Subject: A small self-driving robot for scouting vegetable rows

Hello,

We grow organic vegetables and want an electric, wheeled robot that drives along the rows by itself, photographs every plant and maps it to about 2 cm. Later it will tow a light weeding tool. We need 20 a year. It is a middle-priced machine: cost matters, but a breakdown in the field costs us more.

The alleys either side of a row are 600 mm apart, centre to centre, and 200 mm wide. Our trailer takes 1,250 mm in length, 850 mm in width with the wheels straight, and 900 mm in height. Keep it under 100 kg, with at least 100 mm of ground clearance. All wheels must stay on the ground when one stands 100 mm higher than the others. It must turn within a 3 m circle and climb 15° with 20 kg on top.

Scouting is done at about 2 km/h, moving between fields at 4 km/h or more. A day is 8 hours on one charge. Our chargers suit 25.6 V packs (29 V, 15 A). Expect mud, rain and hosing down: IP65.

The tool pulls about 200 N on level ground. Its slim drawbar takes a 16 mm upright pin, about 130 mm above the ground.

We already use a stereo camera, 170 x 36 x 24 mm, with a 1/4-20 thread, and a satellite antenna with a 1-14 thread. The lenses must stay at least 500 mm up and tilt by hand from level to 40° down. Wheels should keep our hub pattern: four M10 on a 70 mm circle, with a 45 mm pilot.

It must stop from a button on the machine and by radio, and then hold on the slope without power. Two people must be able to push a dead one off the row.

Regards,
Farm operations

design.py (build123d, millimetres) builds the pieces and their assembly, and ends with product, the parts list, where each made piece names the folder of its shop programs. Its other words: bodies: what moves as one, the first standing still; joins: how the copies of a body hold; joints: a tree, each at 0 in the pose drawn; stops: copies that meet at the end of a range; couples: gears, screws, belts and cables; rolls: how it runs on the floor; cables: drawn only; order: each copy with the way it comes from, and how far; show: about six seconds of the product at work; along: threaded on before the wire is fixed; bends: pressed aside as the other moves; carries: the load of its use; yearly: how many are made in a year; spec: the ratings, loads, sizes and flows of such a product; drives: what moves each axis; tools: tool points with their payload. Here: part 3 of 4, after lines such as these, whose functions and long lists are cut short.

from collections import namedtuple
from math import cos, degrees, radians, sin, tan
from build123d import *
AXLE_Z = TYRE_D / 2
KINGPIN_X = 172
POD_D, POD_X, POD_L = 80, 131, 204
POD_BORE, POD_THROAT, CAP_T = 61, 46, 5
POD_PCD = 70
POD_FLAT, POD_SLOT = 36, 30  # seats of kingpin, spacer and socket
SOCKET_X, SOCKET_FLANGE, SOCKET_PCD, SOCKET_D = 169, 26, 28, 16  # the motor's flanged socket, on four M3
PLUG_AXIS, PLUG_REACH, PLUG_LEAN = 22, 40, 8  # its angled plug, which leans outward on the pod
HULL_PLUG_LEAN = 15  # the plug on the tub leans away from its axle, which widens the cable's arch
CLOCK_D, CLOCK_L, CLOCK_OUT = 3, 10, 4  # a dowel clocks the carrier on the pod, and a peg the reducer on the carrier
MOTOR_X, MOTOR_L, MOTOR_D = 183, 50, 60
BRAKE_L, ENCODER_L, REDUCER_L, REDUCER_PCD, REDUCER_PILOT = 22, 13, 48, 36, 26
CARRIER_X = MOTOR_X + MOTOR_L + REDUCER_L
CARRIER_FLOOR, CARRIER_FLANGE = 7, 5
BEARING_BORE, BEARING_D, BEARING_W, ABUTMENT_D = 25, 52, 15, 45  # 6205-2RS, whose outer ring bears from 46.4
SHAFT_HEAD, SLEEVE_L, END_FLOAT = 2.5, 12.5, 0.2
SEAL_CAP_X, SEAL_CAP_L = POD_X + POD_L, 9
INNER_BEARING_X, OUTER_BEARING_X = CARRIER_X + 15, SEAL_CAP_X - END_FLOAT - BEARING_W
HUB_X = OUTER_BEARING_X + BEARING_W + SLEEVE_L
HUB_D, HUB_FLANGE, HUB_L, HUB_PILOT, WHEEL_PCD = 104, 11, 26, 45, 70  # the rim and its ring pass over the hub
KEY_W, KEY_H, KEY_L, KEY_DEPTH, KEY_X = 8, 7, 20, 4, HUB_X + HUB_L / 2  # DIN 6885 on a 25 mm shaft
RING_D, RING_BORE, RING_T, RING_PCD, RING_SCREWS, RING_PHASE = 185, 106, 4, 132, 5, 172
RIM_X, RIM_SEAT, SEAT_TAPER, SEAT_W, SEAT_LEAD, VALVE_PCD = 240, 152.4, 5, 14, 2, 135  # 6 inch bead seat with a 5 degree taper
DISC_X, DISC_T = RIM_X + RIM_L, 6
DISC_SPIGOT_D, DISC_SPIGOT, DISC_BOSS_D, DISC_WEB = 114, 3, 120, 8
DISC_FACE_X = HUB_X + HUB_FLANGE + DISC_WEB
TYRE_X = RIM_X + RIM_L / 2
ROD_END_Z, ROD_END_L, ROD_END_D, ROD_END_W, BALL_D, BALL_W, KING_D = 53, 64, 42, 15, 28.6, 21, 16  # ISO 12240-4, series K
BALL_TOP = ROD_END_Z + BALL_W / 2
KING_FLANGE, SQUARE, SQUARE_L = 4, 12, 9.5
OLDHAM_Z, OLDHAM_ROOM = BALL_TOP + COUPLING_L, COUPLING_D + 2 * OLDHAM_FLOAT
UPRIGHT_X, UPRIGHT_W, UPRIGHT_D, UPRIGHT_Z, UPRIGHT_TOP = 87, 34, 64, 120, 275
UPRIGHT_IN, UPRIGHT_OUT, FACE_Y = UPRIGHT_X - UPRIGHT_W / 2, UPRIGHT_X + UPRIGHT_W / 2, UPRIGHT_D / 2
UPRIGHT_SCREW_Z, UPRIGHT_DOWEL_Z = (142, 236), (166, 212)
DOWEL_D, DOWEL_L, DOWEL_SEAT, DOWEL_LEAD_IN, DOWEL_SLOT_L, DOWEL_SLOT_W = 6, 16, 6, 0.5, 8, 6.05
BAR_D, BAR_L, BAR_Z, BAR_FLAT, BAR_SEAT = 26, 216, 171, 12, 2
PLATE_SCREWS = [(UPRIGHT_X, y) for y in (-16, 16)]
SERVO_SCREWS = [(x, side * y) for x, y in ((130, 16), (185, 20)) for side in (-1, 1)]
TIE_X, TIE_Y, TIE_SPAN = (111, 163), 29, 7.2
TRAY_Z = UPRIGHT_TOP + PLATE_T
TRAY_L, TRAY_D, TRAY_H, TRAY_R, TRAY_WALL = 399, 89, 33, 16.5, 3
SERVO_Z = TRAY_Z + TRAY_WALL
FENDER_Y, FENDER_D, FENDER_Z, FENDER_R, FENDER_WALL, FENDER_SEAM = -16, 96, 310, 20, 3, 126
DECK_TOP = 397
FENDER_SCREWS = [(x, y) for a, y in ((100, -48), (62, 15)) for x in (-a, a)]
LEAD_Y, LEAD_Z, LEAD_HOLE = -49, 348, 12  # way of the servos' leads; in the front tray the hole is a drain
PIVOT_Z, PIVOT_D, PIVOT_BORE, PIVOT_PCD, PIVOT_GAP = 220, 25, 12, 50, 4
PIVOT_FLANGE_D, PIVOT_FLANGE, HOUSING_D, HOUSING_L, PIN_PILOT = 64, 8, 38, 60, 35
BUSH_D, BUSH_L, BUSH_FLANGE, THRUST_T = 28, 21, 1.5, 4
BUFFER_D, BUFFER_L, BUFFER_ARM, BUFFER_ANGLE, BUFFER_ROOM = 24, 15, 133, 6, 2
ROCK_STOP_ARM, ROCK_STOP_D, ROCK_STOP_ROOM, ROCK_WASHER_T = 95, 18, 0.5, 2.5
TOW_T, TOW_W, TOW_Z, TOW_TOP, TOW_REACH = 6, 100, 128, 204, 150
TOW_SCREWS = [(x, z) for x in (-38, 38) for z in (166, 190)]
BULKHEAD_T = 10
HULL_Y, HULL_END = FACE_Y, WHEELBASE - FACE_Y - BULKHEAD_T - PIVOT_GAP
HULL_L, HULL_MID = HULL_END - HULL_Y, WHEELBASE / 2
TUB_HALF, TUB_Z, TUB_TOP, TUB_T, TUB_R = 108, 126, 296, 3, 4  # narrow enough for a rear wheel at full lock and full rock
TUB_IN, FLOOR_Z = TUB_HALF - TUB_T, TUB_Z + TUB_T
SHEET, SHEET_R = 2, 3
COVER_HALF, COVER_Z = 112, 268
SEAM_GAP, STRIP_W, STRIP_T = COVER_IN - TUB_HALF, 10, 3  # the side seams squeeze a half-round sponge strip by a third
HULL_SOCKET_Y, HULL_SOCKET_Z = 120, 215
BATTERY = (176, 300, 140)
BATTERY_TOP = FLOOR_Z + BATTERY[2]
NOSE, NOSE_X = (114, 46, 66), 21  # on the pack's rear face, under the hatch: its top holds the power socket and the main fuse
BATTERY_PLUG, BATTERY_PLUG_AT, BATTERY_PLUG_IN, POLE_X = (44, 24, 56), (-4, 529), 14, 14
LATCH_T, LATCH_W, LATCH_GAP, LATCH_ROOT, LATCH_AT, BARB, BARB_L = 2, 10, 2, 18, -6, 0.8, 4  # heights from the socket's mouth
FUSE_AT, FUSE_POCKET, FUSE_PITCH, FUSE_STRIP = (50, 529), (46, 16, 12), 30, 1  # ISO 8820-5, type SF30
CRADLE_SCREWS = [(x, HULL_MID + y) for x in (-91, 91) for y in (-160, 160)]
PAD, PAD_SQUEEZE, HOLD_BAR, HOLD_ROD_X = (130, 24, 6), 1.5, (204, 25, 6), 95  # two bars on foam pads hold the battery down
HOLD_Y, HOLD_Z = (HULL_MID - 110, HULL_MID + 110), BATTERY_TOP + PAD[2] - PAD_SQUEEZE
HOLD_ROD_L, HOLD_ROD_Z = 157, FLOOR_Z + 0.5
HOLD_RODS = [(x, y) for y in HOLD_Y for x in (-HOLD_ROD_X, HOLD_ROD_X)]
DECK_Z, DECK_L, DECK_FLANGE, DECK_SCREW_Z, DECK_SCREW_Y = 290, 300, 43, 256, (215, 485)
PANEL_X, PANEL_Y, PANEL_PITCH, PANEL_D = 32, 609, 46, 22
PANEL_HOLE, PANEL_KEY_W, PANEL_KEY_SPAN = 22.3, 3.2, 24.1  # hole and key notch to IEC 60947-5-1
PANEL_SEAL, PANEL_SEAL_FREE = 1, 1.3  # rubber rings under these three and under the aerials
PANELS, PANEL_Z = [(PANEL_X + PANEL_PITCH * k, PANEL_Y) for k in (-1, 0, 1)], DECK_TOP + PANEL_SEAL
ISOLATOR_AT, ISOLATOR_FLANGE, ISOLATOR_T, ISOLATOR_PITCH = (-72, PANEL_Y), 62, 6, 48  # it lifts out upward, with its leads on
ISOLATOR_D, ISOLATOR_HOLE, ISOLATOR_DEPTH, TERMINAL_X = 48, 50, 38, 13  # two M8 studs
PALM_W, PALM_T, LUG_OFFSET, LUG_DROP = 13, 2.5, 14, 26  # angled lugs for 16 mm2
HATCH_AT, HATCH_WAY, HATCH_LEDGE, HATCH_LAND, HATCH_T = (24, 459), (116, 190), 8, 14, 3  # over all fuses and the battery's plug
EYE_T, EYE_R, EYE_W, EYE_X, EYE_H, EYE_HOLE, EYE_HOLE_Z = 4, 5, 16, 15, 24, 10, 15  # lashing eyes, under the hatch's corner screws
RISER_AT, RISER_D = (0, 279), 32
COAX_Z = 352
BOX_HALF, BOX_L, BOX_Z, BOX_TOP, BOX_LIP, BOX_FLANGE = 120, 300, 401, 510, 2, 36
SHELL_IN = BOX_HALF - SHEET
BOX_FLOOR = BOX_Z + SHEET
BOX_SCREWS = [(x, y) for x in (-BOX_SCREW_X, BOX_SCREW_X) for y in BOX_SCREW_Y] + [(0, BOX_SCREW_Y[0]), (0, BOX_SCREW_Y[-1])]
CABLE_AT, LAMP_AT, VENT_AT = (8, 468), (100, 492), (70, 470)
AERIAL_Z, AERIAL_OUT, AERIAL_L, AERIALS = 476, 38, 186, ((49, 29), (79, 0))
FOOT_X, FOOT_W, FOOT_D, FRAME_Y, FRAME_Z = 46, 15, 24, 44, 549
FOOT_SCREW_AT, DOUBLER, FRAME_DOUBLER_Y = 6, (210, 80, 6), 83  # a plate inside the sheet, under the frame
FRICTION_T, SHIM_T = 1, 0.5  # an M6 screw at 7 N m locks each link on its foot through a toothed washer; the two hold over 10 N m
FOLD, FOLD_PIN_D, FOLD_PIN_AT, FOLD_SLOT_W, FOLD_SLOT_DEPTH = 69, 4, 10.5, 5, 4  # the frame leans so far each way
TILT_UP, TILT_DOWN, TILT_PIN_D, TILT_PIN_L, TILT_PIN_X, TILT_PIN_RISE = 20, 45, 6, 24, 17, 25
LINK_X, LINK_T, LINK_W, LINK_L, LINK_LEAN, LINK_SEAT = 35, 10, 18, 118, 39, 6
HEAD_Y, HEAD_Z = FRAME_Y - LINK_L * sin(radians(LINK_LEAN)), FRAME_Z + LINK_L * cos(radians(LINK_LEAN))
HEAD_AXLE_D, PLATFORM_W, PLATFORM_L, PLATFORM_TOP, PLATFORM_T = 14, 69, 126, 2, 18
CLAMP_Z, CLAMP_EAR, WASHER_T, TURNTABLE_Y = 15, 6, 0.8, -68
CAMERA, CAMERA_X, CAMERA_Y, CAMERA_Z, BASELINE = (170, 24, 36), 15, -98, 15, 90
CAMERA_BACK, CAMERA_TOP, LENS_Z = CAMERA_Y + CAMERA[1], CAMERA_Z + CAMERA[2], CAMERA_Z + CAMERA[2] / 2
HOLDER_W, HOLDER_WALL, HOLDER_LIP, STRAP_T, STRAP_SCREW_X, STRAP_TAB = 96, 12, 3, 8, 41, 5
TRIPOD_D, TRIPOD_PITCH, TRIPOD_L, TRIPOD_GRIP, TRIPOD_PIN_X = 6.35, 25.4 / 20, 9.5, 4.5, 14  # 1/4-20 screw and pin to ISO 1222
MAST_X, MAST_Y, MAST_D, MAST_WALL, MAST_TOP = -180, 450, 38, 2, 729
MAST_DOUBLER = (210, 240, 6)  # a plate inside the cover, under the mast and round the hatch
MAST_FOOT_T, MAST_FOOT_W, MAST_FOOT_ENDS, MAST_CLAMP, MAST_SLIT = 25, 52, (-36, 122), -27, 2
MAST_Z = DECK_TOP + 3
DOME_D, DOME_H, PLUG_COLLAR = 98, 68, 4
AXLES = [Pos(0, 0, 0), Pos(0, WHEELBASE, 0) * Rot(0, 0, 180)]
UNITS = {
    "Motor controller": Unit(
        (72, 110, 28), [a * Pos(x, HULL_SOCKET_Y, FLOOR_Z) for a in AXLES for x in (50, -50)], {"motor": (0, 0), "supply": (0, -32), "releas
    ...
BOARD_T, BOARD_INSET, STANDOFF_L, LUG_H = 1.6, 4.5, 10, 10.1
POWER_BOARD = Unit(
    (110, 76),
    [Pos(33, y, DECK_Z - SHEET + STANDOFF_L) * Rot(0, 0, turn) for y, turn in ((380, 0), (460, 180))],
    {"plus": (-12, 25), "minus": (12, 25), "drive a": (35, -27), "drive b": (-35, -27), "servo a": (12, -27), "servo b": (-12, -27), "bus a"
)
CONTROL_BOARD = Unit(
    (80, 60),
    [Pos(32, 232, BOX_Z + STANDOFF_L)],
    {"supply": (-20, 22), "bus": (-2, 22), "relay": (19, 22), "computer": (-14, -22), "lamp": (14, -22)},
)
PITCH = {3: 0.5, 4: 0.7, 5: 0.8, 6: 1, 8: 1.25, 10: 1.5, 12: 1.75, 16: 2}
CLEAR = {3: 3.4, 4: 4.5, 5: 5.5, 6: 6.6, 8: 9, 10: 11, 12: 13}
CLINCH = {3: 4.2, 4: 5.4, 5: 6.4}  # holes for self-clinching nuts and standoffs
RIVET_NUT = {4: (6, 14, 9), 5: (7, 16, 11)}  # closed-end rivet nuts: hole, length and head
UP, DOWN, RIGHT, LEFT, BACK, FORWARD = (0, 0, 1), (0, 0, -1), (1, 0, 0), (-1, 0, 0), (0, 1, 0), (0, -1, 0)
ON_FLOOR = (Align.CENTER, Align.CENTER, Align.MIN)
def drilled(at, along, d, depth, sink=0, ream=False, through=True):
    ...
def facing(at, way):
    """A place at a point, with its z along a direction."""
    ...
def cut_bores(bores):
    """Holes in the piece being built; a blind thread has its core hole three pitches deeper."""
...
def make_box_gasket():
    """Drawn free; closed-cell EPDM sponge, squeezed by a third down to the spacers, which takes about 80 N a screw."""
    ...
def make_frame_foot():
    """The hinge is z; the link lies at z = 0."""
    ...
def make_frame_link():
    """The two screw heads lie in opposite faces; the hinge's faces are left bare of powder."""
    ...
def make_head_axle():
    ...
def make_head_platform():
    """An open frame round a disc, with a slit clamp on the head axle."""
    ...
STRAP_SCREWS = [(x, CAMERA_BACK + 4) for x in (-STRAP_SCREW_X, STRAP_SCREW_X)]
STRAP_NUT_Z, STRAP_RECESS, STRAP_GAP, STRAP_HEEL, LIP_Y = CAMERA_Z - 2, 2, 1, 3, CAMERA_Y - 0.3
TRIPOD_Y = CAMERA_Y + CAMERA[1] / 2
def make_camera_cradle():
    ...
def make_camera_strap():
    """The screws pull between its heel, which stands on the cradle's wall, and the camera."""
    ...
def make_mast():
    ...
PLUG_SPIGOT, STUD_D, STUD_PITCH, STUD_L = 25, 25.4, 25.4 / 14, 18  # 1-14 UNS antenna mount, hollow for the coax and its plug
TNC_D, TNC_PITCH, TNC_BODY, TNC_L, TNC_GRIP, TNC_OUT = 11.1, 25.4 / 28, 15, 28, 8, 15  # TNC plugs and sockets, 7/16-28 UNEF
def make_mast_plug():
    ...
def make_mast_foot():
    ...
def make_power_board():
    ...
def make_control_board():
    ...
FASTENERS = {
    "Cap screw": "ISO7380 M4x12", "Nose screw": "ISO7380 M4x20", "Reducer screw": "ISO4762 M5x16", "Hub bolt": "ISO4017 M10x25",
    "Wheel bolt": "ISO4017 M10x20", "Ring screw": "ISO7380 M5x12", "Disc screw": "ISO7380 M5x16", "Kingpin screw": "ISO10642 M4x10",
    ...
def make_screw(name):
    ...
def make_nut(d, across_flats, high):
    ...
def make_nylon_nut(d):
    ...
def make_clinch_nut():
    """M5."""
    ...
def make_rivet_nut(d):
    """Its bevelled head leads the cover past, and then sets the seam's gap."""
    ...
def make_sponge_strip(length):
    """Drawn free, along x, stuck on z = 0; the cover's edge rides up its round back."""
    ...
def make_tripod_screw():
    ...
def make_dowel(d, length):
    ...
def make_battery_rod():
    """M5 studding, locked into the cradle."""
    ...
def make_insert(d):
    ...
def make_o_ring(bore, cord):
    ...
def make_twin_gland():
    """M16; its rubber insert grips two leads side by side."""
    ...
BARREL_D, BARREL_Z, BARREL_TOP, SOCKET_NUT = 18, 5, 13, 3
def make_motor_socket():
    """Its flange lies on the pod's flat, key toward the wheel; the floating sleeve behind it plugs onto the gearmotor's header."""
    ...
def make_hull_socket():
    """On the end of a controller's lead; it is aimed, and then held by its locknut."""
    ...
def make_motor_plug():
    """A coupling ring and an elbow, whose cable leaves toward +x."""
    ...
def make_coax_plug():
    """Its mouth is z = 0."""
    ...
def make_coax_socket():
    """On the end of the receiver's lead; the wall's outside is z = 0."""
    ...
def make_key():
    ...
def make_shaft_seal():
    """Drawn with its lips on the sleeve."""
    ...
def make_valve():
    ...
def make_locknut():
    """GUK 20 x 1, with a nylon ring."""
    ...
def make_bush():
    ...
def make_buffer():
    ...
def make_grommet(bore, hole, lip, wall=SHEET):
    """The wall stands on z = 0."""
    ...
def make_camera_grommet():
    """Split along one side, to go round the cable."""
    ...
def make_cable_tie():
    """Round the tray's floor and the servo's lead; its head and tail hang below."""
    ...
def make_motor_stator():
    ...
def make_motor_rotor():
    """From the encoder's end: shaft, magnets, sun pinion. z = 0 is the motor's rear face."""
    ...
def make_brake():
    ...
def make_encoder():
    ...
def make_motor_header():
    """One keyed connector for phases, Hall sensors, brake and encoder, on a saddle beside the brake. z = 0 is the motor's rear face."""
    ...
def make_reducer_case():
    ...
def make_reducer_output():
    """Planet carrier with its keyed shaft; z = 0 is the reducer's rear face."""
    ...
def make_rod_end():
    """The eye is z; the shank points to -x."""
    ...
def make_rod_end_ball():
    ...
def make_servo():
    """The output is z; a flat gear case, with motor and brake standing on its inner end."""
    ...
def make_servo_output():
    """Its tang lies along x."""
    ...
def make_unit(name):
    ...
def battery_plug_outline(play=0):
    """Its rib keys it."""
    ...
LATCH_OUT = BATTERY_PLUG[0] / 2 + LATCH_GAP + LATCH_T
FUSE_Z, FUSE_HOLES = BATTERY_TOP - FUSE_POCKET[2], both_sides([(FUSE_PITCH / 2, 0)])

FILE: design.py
def make_battery():
    """A sunk handle on top. The nose on its rear face has a socket with shrouded contacts, and a pocket for the main fuse, which lies beside it."""
    plug, fuse = (Pos(x, y - HULL_MID, BATTERY[2]) for x, y in (BATTERY_PLUG_AT, FUSE_AT))
    hanging = (Align.CENTER, Align.CENTER, Align.MAX)
    with BuildPart() as pack:
        Box(*BATTERY, align=ON_FLOOR)
        fillet(pack.edges().filter_by(Axis.Z), 6)
        with Locations((NOSE_X, BATTERY[1] / 2, BATTERY[2])):
            Box(*NOSE, align=(Align.CENTER, Align.MIN, Align.MAX))
        fillet(pack.edges().filter_by(Axis.Z).group_by(Axis.Y)[-1], 6)
        with BuildSketch(Plane.XY.offset(BATTERY[2])):
            RectangleRounded(80, 110, 10)
        extrude(amount=-30, mode=Mode.SUBTRACT)
        with Locations((0, 0, BATTERY[2] - 8)):
            Box(22, 110, 8, align=ON_FLOOR)
        extrude(plug * battery_plug_outline(0.15), amount=BATTERY_PLUG_IN, dir=DOWN, mode=Mode.SUBTRACT)
        with Locations(plug):
            Box(2 * LATCH_OUT + 0.1, LATCH_W + 1, BATTERY_PLUG_IN, align=hanging, mode=Mode.SUBTRACT)
        with Locations(plug * Pos(0, 0, LATCH_AT + 0.1)):
            Box(2 * (LATCH_OUT + BARB + 0.2), LATCH_W + 1, BARB_L + 1, align=hanging, mode=Mode.SUBTRACT)
        with Locations(fuse):
            Box(*FUSE_POCKET, align=hanging, mode=Mode.SUBTRACT)
        cut_bores([drilled(fuse.position + (x, y, -FUSE_POCKET[2]), DOWN, 5, 10) for x, y in FUSE_HOLES])
    return pack.part


def make_battery_plug():
    """The socket's mouth is z = 0; finger and thumb squeeze the two latches to pull it."""
    side, inner, tip = BATTERY_PLUG[0] / 2, LATCH_OUT - LATCH_T, LATCH_AT - BARB_L
    latch = [
        (side, LATCH_ROOT), (inner, LATCH_ROOT), (inner, tip), (LATCH_OUT - 0.4, tip), (LATCH_OUT + BARB, LATCH_AT - 0.5), (LATCH_OUT + BARB, LATCH_AT),
        (LATCH_OUT, LATCH_AT), (LATCH_OUT, LATCH_ROOT + 4), (side, LATCH_ROOT + 8),
    ]
    with BuildPart() as plug:
        extrude(Pos(0, 0, -BATTERY_PLUG_IN) * battery_plug_outline(), amount=BATTERY_PLUG[2], dir=UP)
        chamfer(plug.edges().group_by(Axis.Z)[0], 0.8)
        with BuildSketch(Plane.XZ):
            Polygon(*latch, align=None)
            mirror(about=Plane.YZ)
        extrude(amount=LATCH_W / 2, both=True)
    return plug.part


def make_main_fuse():
    with BuildPart() as fuse:
        with BuildSketch():
            RectangleRounded(FUSE_PITCH + 11, 12, 2)
            with Locations(*FUSE_HOLES):
                Circle(CLEAR[5] / 2, mode=Mode.SUBTRACT)
        extrude(amount=FUSE_STRIP)
        Box(16, 12, 8, align=ON_FLOOR)
    return fuse.part


PANEL_DEPTH = 44


def panel_device(*head, depth=PANEL_DEPTH):
    """For a 22 mm hole with a key notch (IEC 60947-5-1); its head sits on z = 0."""
    with BuildPart() as device:
        add(lathe_shape((0, -depth), (10, -depth), (10, -14), (PANEL_D / 2, -14), (PANEL_D / 2, 0), *head))
        Box(PANEL_KEY_W - 0.2, PANEL_KEY_SPAN - PANEL_HOLE / 2 - 0.15, PANEL_SEAL + SHEET - 0.2, align=(Align.CENTER, Align.MIN, Align.MAX))
    return device.part


def make_panel_gasket():
    """Drawn free."""
    with BuildPart() as gasket:
        with BuildSketch():
            Circle(15)
            add(keyed_hole(PANEL_D), mode=Mode.SUBTRACT)
        extrude(amount=PANEL_SEAL_FREE)
    return gasket.part


def make_stop_button():
    return panel_device((17, 0), (17, 4), (11, 8), (11, 18), (20, 20), (20, 27), (14, 32), (0, 34))


TERMINAL_L, TERMINALS = 14, both_sides([(TERMINAL_X, 0)])


def make_isolator():
    """Its flange sits on z = 0; a barrier stands between the two studs, and low ribs keep the lugs from turning."""
    body, top = 2 - ISOLATOR_DEPTH, ISOLATOR_T + 6
    with BuildPart() as switch:
        with BuildSketch():
            RectangleRounded(ISOLATOR_FLANGE, ISOLATOR_FLANGE, 7)
            with Locations(*ISOLATOR_HOLES):
                Circle(CLEAR[5] / 2, mode=Mode.SUBTRACT)
        extrude(amount=ISOLATOR_T)
        add(lathe_shape((0, body), (ISOLATOR_D / 2 - 1, body), (ISOLATOR_D / 2, body + 1), (ISOLATOR_D / 2, top - 3), (ISOLATOR_D / 2 - 3, top), (0, top)))
        with BuildSketch(Plane.XY.offset(top)):
            SlotOverall(44, 12, rotation=90)
        extrude(amount=16)
        with Locations((0, 0, body)):
            Box(4, ISOLATOR_D - 6, TERMINAL_L + 6, align=(Align.CENTER, Align.CENTER, Align.MAX))
        with Locations(*[(x + side * (PALM_W / 2 + 1.1), -6, body) for x, _ in TERMINALS for side in (1, -1)]):
            Box(2, 6, 2 + PALM_T, align=(Align.CENTER, Align.CENTER, Align.MAX))
        with Locations(*[(x, y, -ISOLATOR_DEPTH) for x, y in TERMINALS]):
            add(lathe_shape((0, -TERMINAL_L), (3.3, -TERMINAL_L), (4, 0.7 - TERMINAL_L), (4, 0), (7, 0), (7, 2), (0, 2)))
    return switch.part


def make_cable_lug():
    """Its palm lies under z = 0, and its barrel points down; drawn as crimped."""
    with BuildPart() as lug:
        with BuildSketch():
            with Locations((0, -LUG_OFFSET / 2)):
                SlotCenterToCenter(LUG_OFFSET, PALM_W, rotation=90)
            with Locations((0, -LUG_OFFSET - 2)):
                Rectangle(PALM_W, PALM_W, align=(Align.CENTER, Align.MAX), mode=Mode.SUBTRACT)
            Circle(4.2, mode=Mode.SUBTRACT)
        extrude(amount=-PALM_T)
        with Locations((0, -LUG_OFFSET, -LUG_DROP)):
            add(lathe_shape((0, 0), (4.25, 0), (4.25, LUG_DROP - 8), (2, LUG_DROP - PALM_T), (0, LUG_DROP - PALM_T)))
    return lug.part


def make_release_switch():
    with BuildPart() as switch:
        add(panel_device((15, 0), (15, 6), (11, 9), (0, 9)))
        with Locations((0, 0, 9)):
            Box(6, 22, 12, align=ON_FLOOR)
    return switch.part


CHARGE_DEPTH = 22


def make_charge_socket():
    return panel_device((15, 0), (15, 3), (13, 3), (13, 11), (0, 12), depth=CHARGE_DEPTH)


def make_vent():
    return lathe_shape((0, -10), (6, -10), (6, 0), (8.5, 0), (8.5, 5), (6, 6.5), (0, 6.5))


def make_lamp():
    with BuildPart() as lamp:
        add(lathe_shape((0, 0), (1.9, 0), (1.9, 1), (1.5, 1), (1.5, 3.66), (1.06, 4.72), (0.15, 5.16), (0, 5.16)))
        with Locations((-1.25, 0, -4), (1.25, 0, -4)):
            Box(0.5, 0.5, 4, align=ON_FLOOR)
    return lamp.part


def make_camera():
    """Its front face is y = 0, x is midway between the lenses; with the angled plug of its cable."""
    length, depth, high = CAMERA
    with BuildPart() as camera:
        for start, thick, inset in ((0, 11, 0), (11, 1.5, 0.8), (12.5, depth - 12.5, 0)):
            with BuildSketch(Plane.XZ.offset(-start)):
                with Locations((CAMERA_X, 0)):
                    RectangleRounded(length - 2 * inset, high - 2 * inset, 5 - inset)
            extrude(amount=-thick)
        chamfer(camera.faces().sort_by(Axis.Y)[0].edges(), 1)
        with BuildSketch(Plane.YZ.offset(CAMERA_X + length / 2)):
            with Locations((depth / 2 - 3, -9)):
                RectangleRounded(14, 17, 4)
        extrude(amount=35, taper=3)
        fillet(camera.faces().sort_by(Axis.X)[-1].edges(), 2)
        cut_bores([drilled((x, depth / 2, -high / 2), UP, d, 6) for x, d in ((0, TRIPOD_D), (TRIPOD_PIN_X, 5))])
    return camera.part


LENS_RING = (13, 2.5)


def make_lens():
    start, thick = LENS_RING
    return lathe_shape(
        (0, 0), (14, 0), (14, 7), (12.8, 8), (12.8, start), (10, start), (10, start + thick), (11.5, start + thick), (11.5, 24), (10, 24), (8.5, 21), (6.5, 21), (6.5, 20), (0, 20)
    )


def make_lens_glass():
    return lathe_shape((0, 20), (6.5, 20), (6.5, 21), (4, 22.2), (0, 22.8))


def make_aerial():
    """The rod is z; its swivel base points to -x and ends in a threaded stud."""
    with BuildPart() as aerial:
        with BuildSketch(Plane.XZ):
            Polygon((0, -11), (8, -11), (8, 34), (10.5, 42), (10.5, AERIAL_L - 10), (0, AERIAL_L - 10), align=None)
            with Locations((0, AERIAL_L - 10.5)):
                Circle(10.5)
            with Locations(*[(10.5, z) for z in (50, 57, 64, 71)]):
                Circle(1.2, mode=Mode.SUBTRACT)
            split(bisect_by=Plane.YZ)
        revolve(axis=Axis.Z)
        with Locations((0, -10, 33)):  # the knuckle's notch
            Box(12, 8, 7, mode=Mode.SUBTRACT)
        with Locations(facing((0, 0, 0), LEFT)):
            add(lathe_shape((0, 0), (7.5, 0), (7.5, 14), (9.5, 15), (9.5, AERIAL_OUT - PANEL_SEAL), (5, AERIAL_OUT - PANEL_SEAL), (5, AERIAL_OUT + 10), (0, AERIAL_OUT + 10)))
    return aerial.part


DOME_BASE = 3


def make_antenna_base():
    """A rim and a boss underneath; its TNC socket points down in the middle of the mounting thread."""
    r, thread, floor = DOME_D / 2, STUD_D / 2, STUD_L + 2
    return lathe_shape(
        (thread, 0), (28, 0), (29.5, 1.5), (r - 8, 1.5), (r - 6.5, 0), (r - 4, 0), (r - 1, 2), (r - 1, DOME_BASE), (16, DOME_BASE), (16, floor + 4), (0, floor + 4),
        (0, floor - TNC_OUT), (TNC_D / 2, floor - TNC_OUT), (TNC_D / 2, floor), (thread, floor),
    )


def make_antenna_dome():
    r = DOME_D / 2
    with BuildPart() as dome:
        with BuildSketch(Plane.XZ):
            with BuildLine():
                tip = TangentArc((0, DOME_H), (14, DOME_H - 5), tangent=(1, 0))
                TangentArc(tip @ 1, (r, DOME_BASE), tangent=tip % 1)
                Polyline((0, DOME_H), (0, DOME_H - 4), (12, DOME_H - 8), (28, 44), (r - 9, 23), (r - 3, DOME_BASE), (r, DOME_BASE))
            make_face()
        revolve(axis=Axis.Z)
    return dome.part


# ---------------------------------------------------------------- places
CORNER_NAMES = ["front left", "front right", "rear right", "rear left"]
CORNERS = [axle * Pos(0, 0, AXLE_Z) * Rot(0, 0, turn) for axle in AXLES for turn in (0, 180)]  # x points out along the wheel's axis
HERE = Pos(0, 0, 0)
HEAD = Pos(0, HEAD_Y, HEAD_Z)
CAMERA_AT, TILT_PIN_AT = HEAD * Pos(0, CAMERA_Y, LENS_Z), HEAD * Rot(TILT_PIN_RISE, 0, 0)
UPRIGHTS = [axle * Pos(x, 0, UPRIGHT_Z) for axle in AXLES for x in (UPRIGHT_X, -UPRIGHT_X)]
PLATE_PLANE = Plane.XZ.offset(-HULL_Y - BULKHEAD_T).location  # z = 0 is the face away from the uprights
REAR_BULKHEAD_AT = Plane.XZ.offset(-HULL_END).location
PIN_Y = HULL_END - BULKHEAD_T - PIVOT_FLANGE
HOUSING_Y = HULL_END + PIVOT_GAP
PIN_END = PIN_Y + PIN_L
BAR_Y = -FACE_Y - BAR_FLAT
LUGS, LUG_Z = on_plan([Pos(*ISOLATOR_AT)], TERMINALS), DECK_TOP - ISOLATOR_DEPTH
MAST_AT = Pos(MAST_X, MAST_Y, 0)


def placed(piece, places):
    return [place * piece for place in places]


def on_axis(x, y=0, z=0):
    """On a wheel's axis, or beside it, with z pointing out."""
    return Plane.YZ.offset(x).location * Pos(y, z)


def at_corners(*places):
    return [corner * place for corner in CORNERS for place in places]


def handed(place):
    """The same in all corners, but turned so that its +x side faces the hull's middle."""
    return [corner * place * Rot(0, 0, 180 * (k % 2)) for k, corner in enumerate(CORNERS)]


def at_axles(*places):
    return [axle * place for axle in AXLES for place in places]


def on_kingpin(z, x=0, y=0):
    return Pos(KINGPIN_X + x, y, z)


def on_pivot(y, way=BACK):
    return facing((0, y, PIVOT_Z), way)


def from_above(points, z):
    return [Pos(x, y, z) for x, y in points]


def from_below(points, z):
    return [facing((x, y, z), DOWN) for x, y in points]


def from_sides(points, half, way=1):
    return [facing((side * half, y, z), (side * way, 0, 0)) for side in (1, -1) for y, z in points]


def left_and_right(origin, x_dir, z_dir):
    return [Plane(*[(side * x, y, z) for x, y, z in (origin, x_dir, z_dir)]).location for side in (1, -1)]


POD_SOCKET_AT = at_axles(*left_and_right((SOCKET_X, POD_FLAT, AXLE_Z), RIGHT, BACK))
POD_PLUG_AT = at_axles(*left_and_right((SOCKET_X, POD_FLAT, AXLE_Z), (sin(radians(PLUG_LEAN)), 0, cos(radians(PLUG_LEAN))), BACK))
HULL_SOCKET_AT = at_axles(*left_and_right((TUB_HALF, HULL_SOCKET_Y, HULL_SOCKET_Z), (0, sin(radians(HULL_PLUG_LEAN)), cos(radians(HULL_PLUG_LEAN))), RIGHT))
ANTENNA_AT, COAX_AT = MAST_AT * Pos(0, 0, MAST_TOP + PLUG_COLLAR), facing((-COVER_HALF, MAST_Y, COAX_Z), LEFT)
COAX_PLUG_AT = [at * Pos(0, 0, TNC_OUT - TNC_GRIP) for at in (COAX_AT, ANTENNA_AT * facing((0, 0, STUD_L + 2), DOWN))]


# ---------------------------------------------------------------- assembly
if __name__ == "__main__":
    screw = {name: make_screw(size) for name, size in FASTENERS.items()}
    bearing_at = at_corners(on_axis(INNER_BEARING_X), on_axis(OUTER_BEARING_X))
    rod_end_at = at_corners(on_kingpin(ROD_END_Z), on_kingpin(-ROD_END_Z))
    servo_at = at_corners(on_kingpin(SERVO_Z - AXLE_Z))
    lens_at = [CAMERA_AT * facing((x, 0, 0), FORWARD) for x in (BASELINE / 2, -BASELINE / 2)]
    standoffs = [(POWER_STANDOFFS, DECK_Z - SHEET), (CONTROL_STANDOFFS, BOX_Z)]
    link_at = [Plane((side * LINK_X, FRAME_Y, FRAME_Z), (0, HEAD_Y - FRAME_Y, HEAD_Z - FRAME_Z), (side, 0, 0)).location for side in (1, -1)]
    panel_at = from_above(PANELS, PANEL_Z)
    vent_at = facing((VENT_AT[0], BOX_REAR, VENT_AT[1]), BACK)

    buffer_at = [facing((x, HULL_END, z), BACK) for x, z in BUFFERS]
    clamp_at = [HEAD * facing((0, side * CLAMP_EAR, CLAMP_Z), (0, side, 0)) for side in (1, -1)]
    hinges, bonded = [(FRAME_Y, FRAME_Z)], {4: ring(4.5, 7, BONDED_T), 5: ring(5.7, 10, BONDED_T)}

    assembly = Compound(children=[
        HERE * make_tub(),  # Tub-1
        *placed(make_pod_left(), at_corners(on_axis(POD_X))[0::2]),  # Pod left
        *placed(make_pod_right(), at_corners(on_axis(POD_X))[1::2]),  # Pod right
        *placed(make_pod_cap(), at_corners(on_axis(POD_X - CAP_T))),  # Pod cap
        *placed(screw["Cap screw"], at_corners(*[on_axis(POD_X - CAP_T, *p) * Rot(180, 0, 0) for p in CAP_SCREWS])),  # Cap screw
        *placed(make_o_ring(57, 2), at_corners(*[on_axis(x + form.grooves[0][1] + O_GROOVE_W / 2) for x, form in ((POD_X - CAP_T, POD_CAP), (CARRIER_X, CARRIER))])),  # Pod O-ring
        *placed(make_bearing_carrier(), handed(on_axis(CARRIER_X))),  # Bearing carrier
        *placed(make_dowel(CLOCK_D, CLOCK_L), [at * Pos(POD_PCD / 2, 0) for at in handed(on_axis(SEAL_CAP_X + CLOCK_OUT - CLOCK_L))]),  # Drive dowel
        *placed(make_seal_cap(), at_corners(on_axis(SEAL_CAP_X))),  # Seal cap
        *placed(make_o_ring(49, 1.5), at_corners(on_axis(SEAL_CAP_X + SEAL_CAP.grooves[0][1] + 1))),  # Seal cap O-ring
        *placed(make_shaft_seal(), at_corners(on_axis(SEAL_CAP_X + SEAL_CAP_L - SEAL_W))),  # Shaft seal
        *placed(screw["Nose screw"], at_corners(*[on_axis(SEAL_CAP_X + SEAL_CAP_L, *p) for p in NOSE_SCREWS])),  # Nose screw
        *placed(make_motor_stator(), at_corners(on_axis(MOTOR_X))),  # Motor stator
        *placed(make_motor_rotor(), at_corners(on_axis(MOTOR_X))),  # Motor rotor
        *placed(make_brake(), at_corners(on_axis(MOTOR_X - BRAKE_L))),  # Brake
        *placed(make_encoder(), at_corners(on_axis(MOTOR_X - BRAKE_L - ENCODER_L))),  # Encoder
        *placed(make_motor_header(), handed(on_axis(MOTOR_X))),  # Motor header
        *placed(make_reducer_case(), handed(on_axis(MOTOR_X + MOTOR_L))),  # Reducer case
        *placed(make_reducer_output(), at_corners(on_axis(MOTOR_X + MOTOR_L))),  # Reducer output
        *placed(screw["Reducer screw"], at_corners(*[on_axis(CARRIER_X + CARRIER_FLOOR, *p) for p in REDUCER_SCREWS])),  # Reducer screw
        *placed(make_motor_socket(), POD_SOCKET_AT),  # Motor socket
        *placed(screw["Socket screw"], [at * Pos(*p, SOCKET_NUT) for at in POD_SOCKET_AT for p in SOCKET_SCREWS]),  # Socket screw
        *placed(make_hull_socket(), HULL_SOCKET_AT),  # Hull socket
        *placed(make_motor_plug(), POD_PLUG_AT + HULL_SOCKET_AT),  # Motor plug
        *placed(make_wheel_shaft(), at_corners(on_axis(SHAFT_X))),  # Wheel shaft
        *placed(ring(BEARING_BORE, 33.6, BEARING_W), bearing_at),  # Bearing inner ring
        *placed(ring(34.2, BEARING_D, BEARING_W), bearing_at),  # Bearing outer ring
        *placed(make_bearing_spacer(), at_corners(on_axis(INNER_BEARING_X + BEARING_W))),  # Bearing spacer
        *placed(ring(BEARING_BORE, SLEEVE_D, SLEEVE_L), at_corners(on_axis(HUB_X - SLEEVE_L))),  # Seal sleeve
        *placed(make_key(), at_corners(on_axis(KEY_X, BEARING_BORE / 2 - KEY_DEPTH))),  # Hub key
        *placed(make_hub(), at_corners(on_axis(HUB_X - HUB_RECESS))),  # Hub
        *placed(make_hub_washer(), at_corners(on_axis(HUB_X + HUB_L))),  # Hub washer
        *placed(screw["Hub bolt"], at_corners(on_axis(HUB_X + HUB_L + length_of(HUB_WASHER)))),  # Hub bolt
        *placed(make_rim(), at_corners(on_axis(RIM_X))),  # Rim
        *placed(make_tyre(), [Pos(at.position) * on_axis(0) for at in at_corners(on_axis(TYRE_X))]),  # Tyre
        *placed(make_bead_ring(), at_corners(on_axis(RIM_X - RING_T))),  # Bead ring
        *placed(screw["Ring screw"], at_corners(*[on_axis(RIM_X - RING_T, *p) * Rot(180, 0, 0) for p in RIM_SCREWS])),  # Ring screw
        *placed(make_wheel_disc(), at_corners(on_axis(DISC_X - DISC_SPIGOT))),  # Wheel disc
        *placed(ring(5.3, 10, 1), at_corners(*[on_axis(DISC_X + DISC_T, *p) for p in RIM_SCREWS])),  # Disc washer
        *placed(screw["Disc screw"], at_corners(*[on_axis(DISC_X + DISC_T + 1, *p) for p in RIM_SCREWS])),  # Disc screw
        *placed(ring(10.5, 20, 2), at_corners(*[on_axis(DISC_FACE_X, *p) for p in WHEEL_BOLTS])),  # Wheel washer
        *placed(screw["Wheel bolt"], at_corners(*[on_axis(DISC_FACE_X + 2, *p) for p in WHEEL_BOLTS])),  # Wheel bolt
        *placed(make_valve(), at_corners(on_axis(DISC_X, *VALVE_AT))),  # Tyre valve
        *placed(make_kingpin(), at_corners(on_kingpin(POD_FLAT - KING_PILOT))),  # Kingpin
        *placed(screw["Kingpin screw"], at_corners(*[on_kingpin(POD_FLAT + KING_FLANGE, *p) for p in KING_SCREWS])),  # Kingpin screw
        *placed(make_kingpin_spacer(), at_corners(on_kingpin(-POD_FLAT) * Rot(180, 0, 0))),  # Kingpin spacer
        *placed(screw["Kingpin bolt"], at_corners(on_kingpin(-BALL_TOP) * Rot(180, 0, 0))),  # Kingpin bolt
        *placed(make_rod_end(), rod_end_at),  # Rod end
        *placed(make_rod_end_ball(), rod_end_at),  # Rod end ball
        *placed(make_rod_end_stud(), at_corners(*[on_axis(UPRIGHT_OUT - STUD_SPIGOT, 0, z) for z in (ROD_END_Z, -ROD_END_Z)])),  # Rod end stud
        *placed(screw["Rod end screw"], at_corners(*[facing((UPRIGHT_IN, 0, z), LEFT) for z in (ROD_END_Z, -ROD_END_Z)])),  # Rod end screw
        *placed(make_coupling(), at_corners(on_kingpin(BALL_TOP))),  # Steering coupling
        *placed(screw["Coupling screw"], [at * facing((0, -SQUARE / 2 - 8, COUPLING_SCREW_Z), FORWARD) for at in handed(on_kingpin(BALL_TOP))]),  # Coupling screw
        *placed(make_oldham_disc(), at_corners(on_kingpin(OLDHAM_Z))),  # Oldham disc
        *placed(make_upright(), UPRIGHTS),  # Upright
        *placed(make_dowel(DOWEL_D, DOWEL_L), [at * facing((0, FACE_Y + DOWEL_SEAT - 0.5, z - UPRIGHT_Z), FORWARD) for at in UPRIGHTS for z in UPRIGHT_DOWEL_Z]),  # Upright dowel
        *placed(screw["Upright screw"], [at * facing((0, FACE_Y + BULKHEAD_T, z - UPRIGHT_Z), BACK) for at in UPRIGHTS for z in UPRIGHT_SCREW_Z]),  # Upright screw
        *placed(make_servo_plate(), at_corners(Pos(0, 0, UPRIGHT_TOP - AXLE_Z))),  # Servo plate
        *placed(screw["Plate screw"], at_corners(*from_above(PLATE_SCREWS, SERVO_Z - AXLE_Z))),  # Plate screw
        *placed(make_servo(), servo_at),  # Steering servo
        *placed(make_servo_output(), servo_at),  # Servo output
        *placed(screw["Servo screw"], at_corners(*from_below(SERVO_SCREWS, UPRIGHT_TOP - AXLE_Z))),  # Servo screw
        *placed(make_cable_tie(), at_axles(*from_above(both_sides([(x, -TIE_Y) for x in TIE_X]), TRAY_Z - 2.4))),  # Cable tie
        *placed(make_fender_tray(), at_axles(Pos(0, 0, TRAY_Z))),  # Fender tray
        *placed(make_fender_middle(), AXLES),  # Fender middle
        *placed(make_fender_end(), at_axles(HERE, Pos(0, 2 * FENDER_Y, 0) * Rot(0, 0, 180))),  # Fender end
        *placed(make_insert(4), at_axles(*from_below(FENDER_SCREWS, SERVO_Z))),  # Fender insert
        *placed(screw["Fender screw"], at_axles(*from_below(FENDER_SCREWS, TRAY_Z))),  # Fender screw
        *placed(make_brace_bar(), at_axles(Pos(0, BAR_Y, BAR_Z) * on_axis(-BAR_L / 2))),  # Brace bar
        *placed(screw["Bar screw"], at_axles(*[facing((x, BAR_Y - BAR_SEAT, BAR_Z), FORWARD) for x in (UPRIGHT_X, -UPRIGHT_X)])),  # Bar screw
        PLATE_PLANE * make_front_bulkhead(),  # Front bulkhead-1
        REAR_BULKHEAD_AT * make_rear_bulkhead(),  # Rear bulkhead-1
        AXLES[1] * PLATE_PLANE * make_axle_plate(),  # Axle plate-1
        *placed(make_bulkhead_seal(), [Pos(0, SEAL_T, 0) * PLATE_PLANE, Pos(0, -BULKHEAD_T, 0) * REAR_BULKHEAD_AT]),  # Bulkhead seal
        *placed(make_twin_gland(), [Pos(0, HULL_Y + BULKHEAD_T, LEAD_Z) * Rot(-90, 0, 0), Pos(0, PIN_Y, PIVOT_Z) * Rot(90, 0, 0)]),  # Servo gland
        on_pivot(PIN_Y) * make_pivot_pin(),  # Pivot pin-1
        on_pivot(HOUSING_Y) * make_pivot_housing(),  # Pivot housing-1
        *placed(screw["Pivot screw"], [facing((x, y, z), way) for y, way in ((PIN_Y, FORWARD), (HOUSING_Y + BULKHEAD_T + PIVOT_FLANGE, BACK)) for x, z in PIVOT_SCREWS]),  # Pivot screw
        *placed(make_bush(), [on_pivot(HOUSING_Y - BUSH_FLANGE), on_pivot(HOUSING_Y + HOUSING_L + BUSH_FLANGE, FORWARD)]),  # Pivot bush
        on_pivot(PIN_END - PIN_THREAD) * make_thrust_washer(),  # Thrust washer-1
        on_pivot(PIN_END - PIN_THREAD + THRUST_T) * make_locknut(),  # Pivot locknut-1
        *placed(make_buffer(), buffer_at),  # Buffer
        *placed(ring(10.2, 14, BUFFER_L), buffer_at),  # Buffer sleeve
        *placed(screw["Buffer screw"], [at * Pos(0, 0, BUFFER_L) for at in buffer_at]),  # Buffer screw
        facing((0, HULL_END, ROCK_STOP_Z), BACK) * ring(13, 24, ROCK_WASHER_T),  # Rock stop washer-1
        facing((0, HULL_END + ROCK_WASHER_T, ROCK_STOP_Z), BACK) * screw["Rock stop screw"],  # Rock stop screw-1
        AXLES[1] * Pos(0, LEAD_Y, TRAY_Z) * make_grommet(9, LEAD_HOLE, 16, TRAY_WALL),  # Tray grommet-1
        AXLES[1] * Pos(0, FACE_Y, 0) * make_tow_bracket(),  # Tow bracket-1
        *placed(screw["Tow screw"], [AXLES[1] * facing((x, FACE_Y - TOW_T, z), FORWARD) for x, z in TOW_SCREWS]),  # Tow screw
        *placed(screw["Tub screw"], from_sides(TUB_SIDE_SCREWS, TUB_HALF) + from_below(TUB_FLOOR_SCREWS, TUB_Z)),  # Tub screw
        *placed(make_nut(SOCKET_D, 19, 3), from_sides(HULL_SOCKETS, TUB_IN, -1)),  # Gland nut
        Pos(0, HULL_MID, FLOOR_Z) * make_battery_cradle(),  # Battery cradle-1
        *placed(bonded[5], from_below(CRADLE_SCREWS, TUB_Z)),  # Cradle washer
        *placed(screw["Cradle screw"], from_below(CRADLE_SCREWS, TUB_Z - BONDED_T)),  # Cradle screw
        Pos(0, HULL_MID, FLOOR_Z) * make_battery(),  # Battery-1
        Pos(*FUSE_AT, FUSE_Z) * make_main_fuse(),  # Main fuse-1
        *placed(screw["Fuse screw"], from_above(on_plan([Pos(*FUSE_AT)], FUSE_HOLES), FUSE_Z + FUSE_STRIP)),  # Fuse screw
        Pos(*BATTERY_PLUG_AT, BATTERY_TOP) * make_battery_plug(),  # Battery plug-1
        *placed(make_battery_pad(), [Pos(0, y, HOLD_Z - PAD[2]) for y in HOLD_Y]),  # Battery pad
        *placed(make_battery_bar(), [Pos(0, y, HOLD_Z) for y in HOLD_Y]),  # Battery bar
        *placed(make_battery_rod(), from_above(HOLD_RODS, HOLD_ROD_Z + HOLD_ROD_L)),  # Battery rod
        *placed(make_nylon_nut(5), from_above(HOLD_RODS, HOLD_Z + HOLD_BAR[2])),  # Battery nut
        HERE * make_deck(),  # Deck-1
        *placed(bonded[5], from_sides(DECK_SCREWS, TUB_HALF)),  # Deck washer
        *placed(screw["Deck screw"], from_sides(DECK_SCREWS, TUB_HALF + BONDED_T)),  # Deck screw
        *placed(make_rivet_nut(5), from_sides(SEAM_SCREWS, TUB_HALF)),  # Tub nut
        *placed(make_clinch_nut(), from_sides(DECK_SCREWS, TUB_IN - SHEET, -1)),  # Deck nut
        *placed(make_clinch_nut(), from_below(COVER_NUTS, DECK_TOP - SHEET)),  # Cover nut
        *placed(make_rivet_nut(4), from_sides(SHELL_SCREWS, FLANGE_HALF)),  # Box nut
        *placed(make_unit("Motor controller"), UNITS["Motor controller"].places),  # Motor controller
        *placed(make_unit("Contactor"), UNITS["Contactor"].places),  # Contactor
        *placed(make_unit("Converter fuse"), UNITS["Converter fuse"].places),  # Converter fuse
        *placed(make_unit("Minus bar"), UNITS["Minus bar"].places),  # Minus bar
        *placed(make_unit("Converter"), UNITS["Converter"].places),  # Converter
        *placed(make_unit("Safety relay"), UNITS["Safety relay"].places),  # Safety relay
        *placed(make_unit("Inertial unit"), UNITS["Inertial unit"].places),  # Inertial unit
        *placed(make_unit("Computer"), UNITS["Computer"].places),  # Computer
        *placed(make_unit("RTK receiver"), UNITS["RTK receiver"].places),  # RTK receiver
        *placed(make_unit("Radio"), UNITS["Radio"].places),  # Radio
        *placed(make_unit("Stop receiver"), UNITS["Stop receiver"].places),  # Stop receiver
        *placed(bonded[4], from_below(unit_screws(FLOOR_UNITS), TUB_Z)),  # Controller washer
        *placed(screw["Controller screw"], from_below(unit_screws(FLOOR_UNITS), TUB_Z - BONDED_T)),  # Controller screw
        *placed(screw["Unit screw"], from_below(unit_screws(DECK_UNITS), DECK_Z - SHEET) + from_below(unit_screws(BOX_UNITS), BOX_Z)),  # Unit screw
        *placed(make_power_board(), POWER_BOARD.places),  # Power board
        *placed(make_control_board(), CONTROL_BOARD.places),  # Control board
        *placed(ring(3, CLINCH[3], STANDOFF_L), [at for points, z in standoffs for at in from_above(points, z)]),  # Standoff
        *placed(screw["Board screw"], [at for points, z in standoffs for at in from_above(points, z + STANDOFF_L + BOARD_T)]),  # Board screw
        *placed(make_sponge_strip(HULL_L), left_and_right((TUB_HALF, HULL_Y + HULL_L / 2, TUB_TOP - STRIP_W / 2), BACK, RIGHT)),  # Hull gasket
        HERE * make_hull_cover(),  # Hull cover-1
        Pos(0, 0, DECK_TOP - SHEET - MAST_DOUBLER[2]) * make_mast_doubler(),  # Mast doubler-1
        Pos(0, 0, DECK_TOP - SHEET) * make_hatch_gasket(),  # Hatch gasket-1
        Pos(0, 0, DECK_TOP) * make_hatch(),  # Hatch-1
        *placed(screw["Hatch screw"], from_above(HATCH_EDGE_SCREWS, DECK_TOP + HATCH_T)),  # Hatch screw
        *placed(make_lashing_eye(), [Pos(x, y, DECK_TOP + HATCH_T) * Rot(0, 0, 0 if x > HATCH_AT[0] else 180) for x, y in LASHING_SCREWS]),  # Lashing eye
        *placed(screw["Lashing screw"], from_above(LASHING_SCREWS, DECK_TOP + HATCH_T + EYE_T)),  # Lashing screw
        *placed(screw["Seam screw"], from_sides(SEAM_SCREWS, COVER_HALF)),  # Seam screw
        *placed(screw["Cover screw"], from_sides(COVER_SCREWS, COVER_HALF) + from_above(COVER_TOP_SCREWS, DECK_TOP)),  # Cover screw
        Pos(*ISOLATOR_AT, DECK_TOP) * make_isolator(),  # Isolator-1
        *placed(screw["Isolator screw"], from_above(ISOLATOR_SCREWS, DECK_TOP + ISOLATOR_T)),  # Isolator screw
        *placed(make_cable_lug(), from_above(LUGS, LUG_Z)),  # Cable lug
        *placed(make_nut(8, 13, 6.8), from_below(LUGS, LUG_Z - PALM_T)),  # Terminal nut
        panel_at[0] * make_charge_socket(),  # Charge socket-1
        panel_at[1] * make_release_switch(),  # Release switch-1
        panel_at[2] * make_stop_button(),  # Stop button-1
        *placed(make_nut(PANEL_D, 27, 5), from_below(PANELS, DECK_TOP - SHEET)),  # Panel nut
        *placed(make_panel_gasket(), from_above(PANELS, DECK_TOP)),  # Panel gasket
        COAX_AT * make_coax_socket(),  # Coax socket-1
        *placed(make_coax_plug(), COAX_PLUG_AT),  # Coax plug
        vent_at * make_vent(),  # Vent-1
        *placed(make_nut(12, 18, 6), [at * facing((0, 0, -SHEET), DOWN) for at in (COAX_AT, vent_at)]),  # Thin nut
        Pos(*RISER_AT, DECK_TOP - SHEET) * make_grommet(RISER_D - 6, RISER_D, RISER_D + 4),  # Riser grommet-1
        Pos(0, 0, DECK_TOP - GASKET_SQUEEZE) * make_box_gasket(),  # Box gasket-1
        *placed(ring(5.3, LIMITER_D, BOX_Z - DECK_TOP), from_above(BOX_SCREWS, DECK_TOP)),  # Box spacer
        HERE * make_box_base(),  # Box base-1
        *placed(screw["Box screw"], from_above(BOX_SCREWS, BOX_FLOOR)),  # Box screw
        Plane.XZ.offset(-BOX_FRONT - SHEET).location * Pos(*CABLE_AT) * make_camera_grommet(),  # Camera grommet-1
        facing((LAMP_AT[0], BOX_FRONT + SHEET + 1, LAMP_AT[1]), FORWARD) * make_lamp(),  # Status lamp-1
        *placed(make_wall_seal(), [Plane.XZ.offset(-y).location for y in (BOX_FRONT + SHEET + SEAL_T, BOX_REAR - SHEET)]),  # Wall seal
        *placed(make_sponge_strip(FLANGE_L), left_and_right((FLANGE_HALF, BOX_MID, BOX_Z + BOX_FLANGE - STRIP_W / 2), BACK, RIGHT)),  # Shell gasket
        HERE * make_box_shell(),  # Box shell-1
        Pos(0, FRAME_DOUBLER_Y, BOX_TOP - SHEET - DOUBLER[2]) * make_frame_doubler(),  # Frame doubler-1
        *placed(screw["Shell screw"], from_sides(SHELL_SCREWS, BOX_HALF)),  # Shell screw
        *placed(make_aerial(), [Pos(BOX_HALF + AERIAL_OUT, y, AERIAL_Z) * Rot(lean, 0, 0) for y, lean in AERIALS]),  # Aerial
        *placed(make_nut(10, 12, 3), [on_axis(SHELL_IN - 3, y, AERIAL_Z) for y, _ in AERIALS]),  # Aerial nut
        *placed(ring(10, 18, PANEL_SEAL_FREE), [on_axis(BOX_HALF, y, AERIAL_Z) for y, _ in AERIALS]),  # Aerial gasket
        *placed(make_frame_foot(), [Pos(0, FRAME_Y, FRAME_Z) * Rot(0, 0, turn) * on_axis(FOOT_X) for turn in (0, 180)]),  # Frame foot
        *placed(screw["Foot screw"], from_below(FOOT_SCREWS, BOX_TOP - SHEET - DOUBLER[2])),  # Foot screw
        *placed(ring(6.2, 16, FRICTION_T), from_sides(hinges, FOOT_X, -1)),  # Friction washer
        *placed(ring(6.2, 12.5, SHIM_T), from_sides(hinges, LINK_X + LINK_SEAT, -1)),  # Hinge shim
        *placed(screw["Hinge screw"], from_sides(hinges, LINK_X + LINK_SEAT - SHIM_T, -1)),  # Hinge screw
        *placed(make_frame_link(), link_at),  # Frame link
        *placed(make_dowel(FOLD_PIN_D, 12), [at * Pos(FOLD_PIN_AT, 0, 2) for at in link_at]),  # Fold pin
        *placed(screw["Link screw"], from_sides([(HEAD_Y, HEAD_Z)], LINK_X + LINK_T - LINK_SEAT)),  # Link screw
        TILT_PIN_AT * on_axis(-LINK_X) * make_head_axle(),  # Head axle-1
        TILT_PIN_AT * facing((TILT_PIN_X, -6, 0), BACK) * make_dowel(TILT_PIN_D, TILT_PIN_L),  # Tilt pin-1
        HEAD * make_head_platform(),  # Head platform-1
        *placed(ring(4.3, 9, WASHER_T), clamp_at),  # Clamp washer

        clamp_at[0] * Pos(0, 0, WASHER_T) * screw["Clamp screw"],  # Clamp screw-1
        clamp_at[1] * Pos(0, 0, WASHER_T) * make_nylon_nut(4),  # Clamp nut-1
        HEAD * make_camera_cradle(),  # Camera cradle-1
        HEAD * Pos(0, TURNTABLE_Y, PLATFORM_TOP) * Rot(180, 0, 0) * make_insert(5),  # Holder insert-1
        HEAD * Pos(0, TURNTABLE_Y, PLATFORM_TOP - 9) * Rot(180, 0, 0) * screw["Holder screw"],  # Holder screw-1
        HEAD * make_camera_strap(),  # Camera strap-1
        *placed(make_nylon_nut(4), [HEAD * at for at in from_below(STRAP_SCREWS, STRAP_NUT_Z)]),  # Strap nut
        *placed(screw["Strap screw"], [HEAD * at for at in from_above(STRAP_SCREWS, CAMERA_TOP + STRAP_T - STRAP_RECESS)]),  # Strap screw
        CAMERA_AT * make_camera(),  # Stereo camera-1
        HEAD * facing((0, TRIPOD_Y, CAMERA_Z - TRIPOD_GRIP), DOWN) * make_tripod_screw(),  # Camera screw-1
        *placed(make_lens(), lens_at),  # Lens barrel
        *placed(ring(20, 26, LENS_RING[1]), [at * Pos(0, 0, LENS_RING[0]) for at in lens_at]),  # Lens lock ring
        *placed(make_lens_glass(), lens_at),  # Lens glass
        MAST_AT * Pos(0, 0, DECK_TOP) * make_mast_foot(),  # Mast foot-1
        *placed(screw["Mast screw"], from_above(MAST_FOOT_SCREWS, DECK_TOP + MAST_FOOT_T)),  # Mast screw
        MAST_AT * facing((MAST_CLAMP, -MAST_FOOT_W / 2, DECK_TOP + MAST_FOOT_T / 2), FORWARD) * screw["Mast clamp screw"],  # Mast clamp screw-1
        MAST_AT * Pos(0, 0, MAST_Z) * make_mast(),  # Mast-1
        MAST_AT * Pos(0, 0, MAST_Z) * ring(4, MAST_D - 2 * MAST_WALL + 0.6, 12),  # Mast bung-1
        MAST_AT * Pos(0, 0, MAST_TOP - PLUG_SPIGOT) * make_mast_plug(),  # Mast plug-1
        ANTENNA_AT * make_antenna_base(),  # Antenna base-1
        ANTENNA_AT * make_antenna_dome(),  # Antenna dome-1
    ])


# ---------------------------------------------------------------- product
GREEN, GREY, BLACK = "#8fd630 paint", "#8d8890 paint", "#262426 paint"
AL, AL_SHEET = "aluminium 6061-T6", "aluminium 5052-H32"
MADE = {
    (AL, "aluminium"): [
        "Pod left", "Pod right", "Pod cap", "Bearing carrier", "Seal cap", "Upright", "Servo plate", "Brace bar", "Front bulkhead", "Rear bulkhead",
        "Axle plate", "Pivot housing", "Battery cradle", "Mast", "Mast plug", "Mast foot", "Head axle", "Mast doubler", "Frame doubler", "Battery bar",
    ],
    (AL, BLACK): ["Rim", "Fender tray", "Frame foot", "Frame link"],
    (AL, GREEN): ["Bead ring", "Wheel disc"],
    (AL_SHEET, "aluminium"): ["Tub", "Deck"],
    (AL_SHEET, GREY): ["Hull cover", "Hatch"],
    (AL_SHEET, GREEN): ["Box base", "Box shell"],
    ("alloy steel 42CrMo4", "steel"): ["Wheel shaft"],
    ("alloy steel 42CrMo4", "yellow zinc steel"): ["Kingpin"],
    ("alloy steel 42CrMo4", "black zinc steel"): ["Rod end stud"],
    ("alloy steel 42CrMo4", "nickel"): ["Pivot pin"],
    ("free-cutting steel 11SMnPb30", "yellow zinc steel"): ["Kingpin spacer"],
    ("steel C45", "zinc steel"): ["Hub"],
    ("alloy steel 42CrMo4", "zinc steel"): ["Steering coupling", "Oldham disc"],
    ("stainless steel 303", "stainless steel"): ["Bearing spacer", "Hub washer", "Thrust washer"],
    ("mild steel S235", "zinc steel"): ["Tow bracket", "Lashing eye"],
    ("PA12", GREY): ["Fender middle", "Fender end"],
    ("PA12", "#2b282b plastic"): ["Head platform"],
    ("PA12", GREEN): ["Camera cradle", "Camera strap"],
    ("foam", "black foam"): ["Box gasket", "Battery pad", "Bulkhead seal", "Wall seal", "Hatch gasket"],
    ("FR4", "green plastic"): ["Power board", "Control board"],
}
STANDARD = {
    **FASTENERS,
    "Pod O-ring": "ORING 57x2", "Seal cap O-ring": "ORING 49x1.5",
    "Bearing inner ring": "BEARING 6205", "Bearing outer ring": "BEARING 6205",  # 2RS, greased for life
    "Wheel washer": "ISO7089 M10", "Disc washer": "ISO7089 M5", "Battery rod": f"ROD M5x{HOLD_ROD_L}", "Battery nut": "ISO7040 M5",
    "Thin nut": "ISO4035 M12x1.5",
    "Clamp nut": "ISO10511 M4", "Clamp washer": "ISO7089 M4", "Upright dowel": f"ISO2338 {DOWEL_D}x{DOWEL_L}", "Fender insert": "INSERT M4x8",
    "Strap nut": "ISO10511 M4", "Holder insert": "INSERT M5x8", "Deck nut": "CLINCH M5", "Cover nut": "CLINCH M5",
    "Standoff": "STANDOFF M3x10", "Status lamp": "LED 3", "Drive dowel": f"ISO2338 {CLOCK_D}x{CLOCK_L}", "Rock stop washer": "ISO7089 M12",
    "Terminal nut": "ISO4032 M8",
}


def thread(male, d, start, end, pitch=None):
    return {"male": male, "d": d, "pitch": pitch or PITCH[d], "from": list(start), "to": list(end)}


def bought(name, material, finish, grams, *threads):
    return {"bought": name, "material": material, "finish": finish, "grams": grams, "threads": list(threads)}


def bought_screw(piece, kind):
    d, length = map(int, FASTENERS[piece].split("M")[1].split("x"))
    return bought(f"{kind} to {FASTENERS[piece]}", "stainless steel", "stainless steel", round(0.0062 * d * d * (length + d), 1), thread(True, d, (0, 0, 0), (0, 0, -length)))


def bought_unit(piece, name, finish, grams):
    return bought(name, "aluminium", finish, grams, *[thread(False, 4, (x, y, 0), (x, y, 8)) for x, y in unit_feet(piece)])


def bought_rivet_nut(d):
    hole, length, head = RIVET_NUT[d]
    name = f"closed-end rivet nut M{d} with a spacer head {head}x{SEAM_GAP} and a sealing bead under it"
    return bought(name, "stainless steel", "stainless steel", round(0.004 * hole * hole * length, 1), thread(False, d, (0, 0, SEAM_GAP), (0, 0, 3 - length)))


GEARMOTOR = "brushless motor 24 V 200 W 3000 rpm, 60 mm, with planetary gearbox 50:1, 1 Nm spring brake, Hall sensors, 500-line encoder and a keyed header"
SERVO = (
    "geared servo actuator 24 V 60 W, 300:1, back-drivable, 40 Nm, peak 80 Nm, spring brake with a 24 V release input, overload clutch 90 Nm,"
    " tang drive, absolute encoder on the output, CAN, IP67"
)
ROD_END = "zinc-plated steel rod end ISO 12240-4 series K, bore 16, female M16, PTFE-lined, with a stainless ball and a yield strength of at least 250 MPa"
BUFFER = "rubber bush 10x24x15 on a bonded steel sleeve"
STEREO = "global-shutter stereo camera 5 V 2.5 W, USB 3, 90 mm baseline, IP65"
ANTENNA = "multi-band RTK antenna with conical radome, 1-14 mount with a TNC socket inside it"
MOTOR_PLUG = "keyed hybrid connector, 4 contacts of 20 A and 12 for signals, IP67"
STRIP = f"self-adhesive half-round sealing strip {STRIP_W}x{STRIP_T} of closed-cell EPDM sponge"
PANEL_THREAD = thread(True, PANEL_D, (0, 0, 0), (0, 0, -14), 1.5)
BARREL_THREAD = thread(True, BARREL_D, (0, 0, SOCKET_NUT), (0, 0, BARREL_TOP), 1)
DARK = "#242226 plastic"
SEALED = ["Upright screw", "Foot screw", "Isolator screw"]  # these pass a wall of hull or box
BOUGHT = {
    "Tyre": bought("tubeless chevron tractor tyre 400 x 120 for a 6 inch rim, 4 ply", "rubber", "#2c282a rubber", 2700),
    "Tyre valve": bought("screw-in tyre valve M8 with sealing ring and cap", "brass", "brass", 12, thread(True, 8, (0, 0, 0), (0, 0, -10))),
    "Motor stator": bought(GEARMOTOR, "steel", "black paint", 520),
    "Motor rotor": bought(GEARMOTOR, "steel", "steel", 220),
    "Brake": bought(GEARMOTOR, "steel", "zinc steel", 170),
    "Encoder": bought(GEARMOTOR, "PBT", DARK, 25),
    "Motor header": bought(GEARMOTOR, "PBT", DARK, 10),
    "Reducer case": bought(GEARMOTOR, "steel", "steel", 480, *[thread(False, 5, (x, y, REDUCER_L), (x, y, REDUCER_L - 11)) for x, y in REDUCER_SCREWS]),
    "Reducer output": bought(GEARMOTOR, "steel", "steel", 380),
    "Shaft seal": bought("double-lip shaft seal DIN 3760 AS 30x47x7", "rubber NBR", "black rubber", 12),
    "Seal sleeve": bought("needle bearing inner ring LR 25x30x12.5, hardened and ground", "steel", "steel", 20),
    "Hub key": bought("parallel key DIN 6885 A 8x7x20", "steel", "steel", 8),
    "Rod end": bought(ROD_END, "steel", "zinc steel", 180, thread(False, KING_D, (-ROD_END_L, 0, 0), (STUD_THREAD + 2 - ROD_END_L, 0, 0))),
    "Rod end ball": bought(ROD_END, "stainless steel", "stainless steel", 54),
    "Rod end screw": bought_screw("Rod end screw", "button head screw"),
    **{name: bought_screw(name, "sealing screw with an O-ring under its head,") for name in SEALED},
    **{name: bought("bonded sealing washer 5.7x10x1, steel ring with a rubber lip", "stainless steel", "stainless steel", 0.5) for name in ("Deck washer", "Cradle washer")},
    "Controller washer": bought("bonded sealing washer 4.5x7x1, steel ring with a rubber lip", "stainless steel", "stainless steel", 0.2),
    "Tub nut": bought_rivet_nut(5),
    "Box nut": bought_rivet_nut(4),
    "Hull gasket": bought(f"{STRIP}, {HULL_L} long", "foam", "black foam", 3),
    "Shell gasket": bought(f"{STRIP}, {FLANGE_L} long", "foam", "black foam", 1.5),
    "Box spacer": bought("spacer 5.3x8x4", "stainless steel", "stainless steel", 0.9),
    "Motor socket": bought(f"feed-through socket with a square flange, an O-ring under it and a floating rear insert, of a {MOTOR_PLUG}", "brass", "nickel", 40, BARREL_THREAD),
    "Hull socket": bought(f"panel socket M16x1.5 with O-ring, of a {MOTOR_PLUG}", "brass", "nickel", 35, thread(True, SOCKET_D, (0, 0, 0), (0, 0, -8), 1.5), BARREL_THREAD),
    "Gland nut": bought("locknut M16x1.5 for cable glands, 19x3", "brass", "nickel", 3, thread(False, SOCKET_D, (0, 0, 0), (0, 0, 3), 1.5)),
    "Motor plug": bought(
        f"angled plug, whose elbow is aimed on its insert and locked, of a {MOTOR_PLUG}", "PA6", DARK, 30, thread(False, BARREL_D, (0, 0, BARREL_Z), (0, 0, BARREL_TOP), 1)
    ),
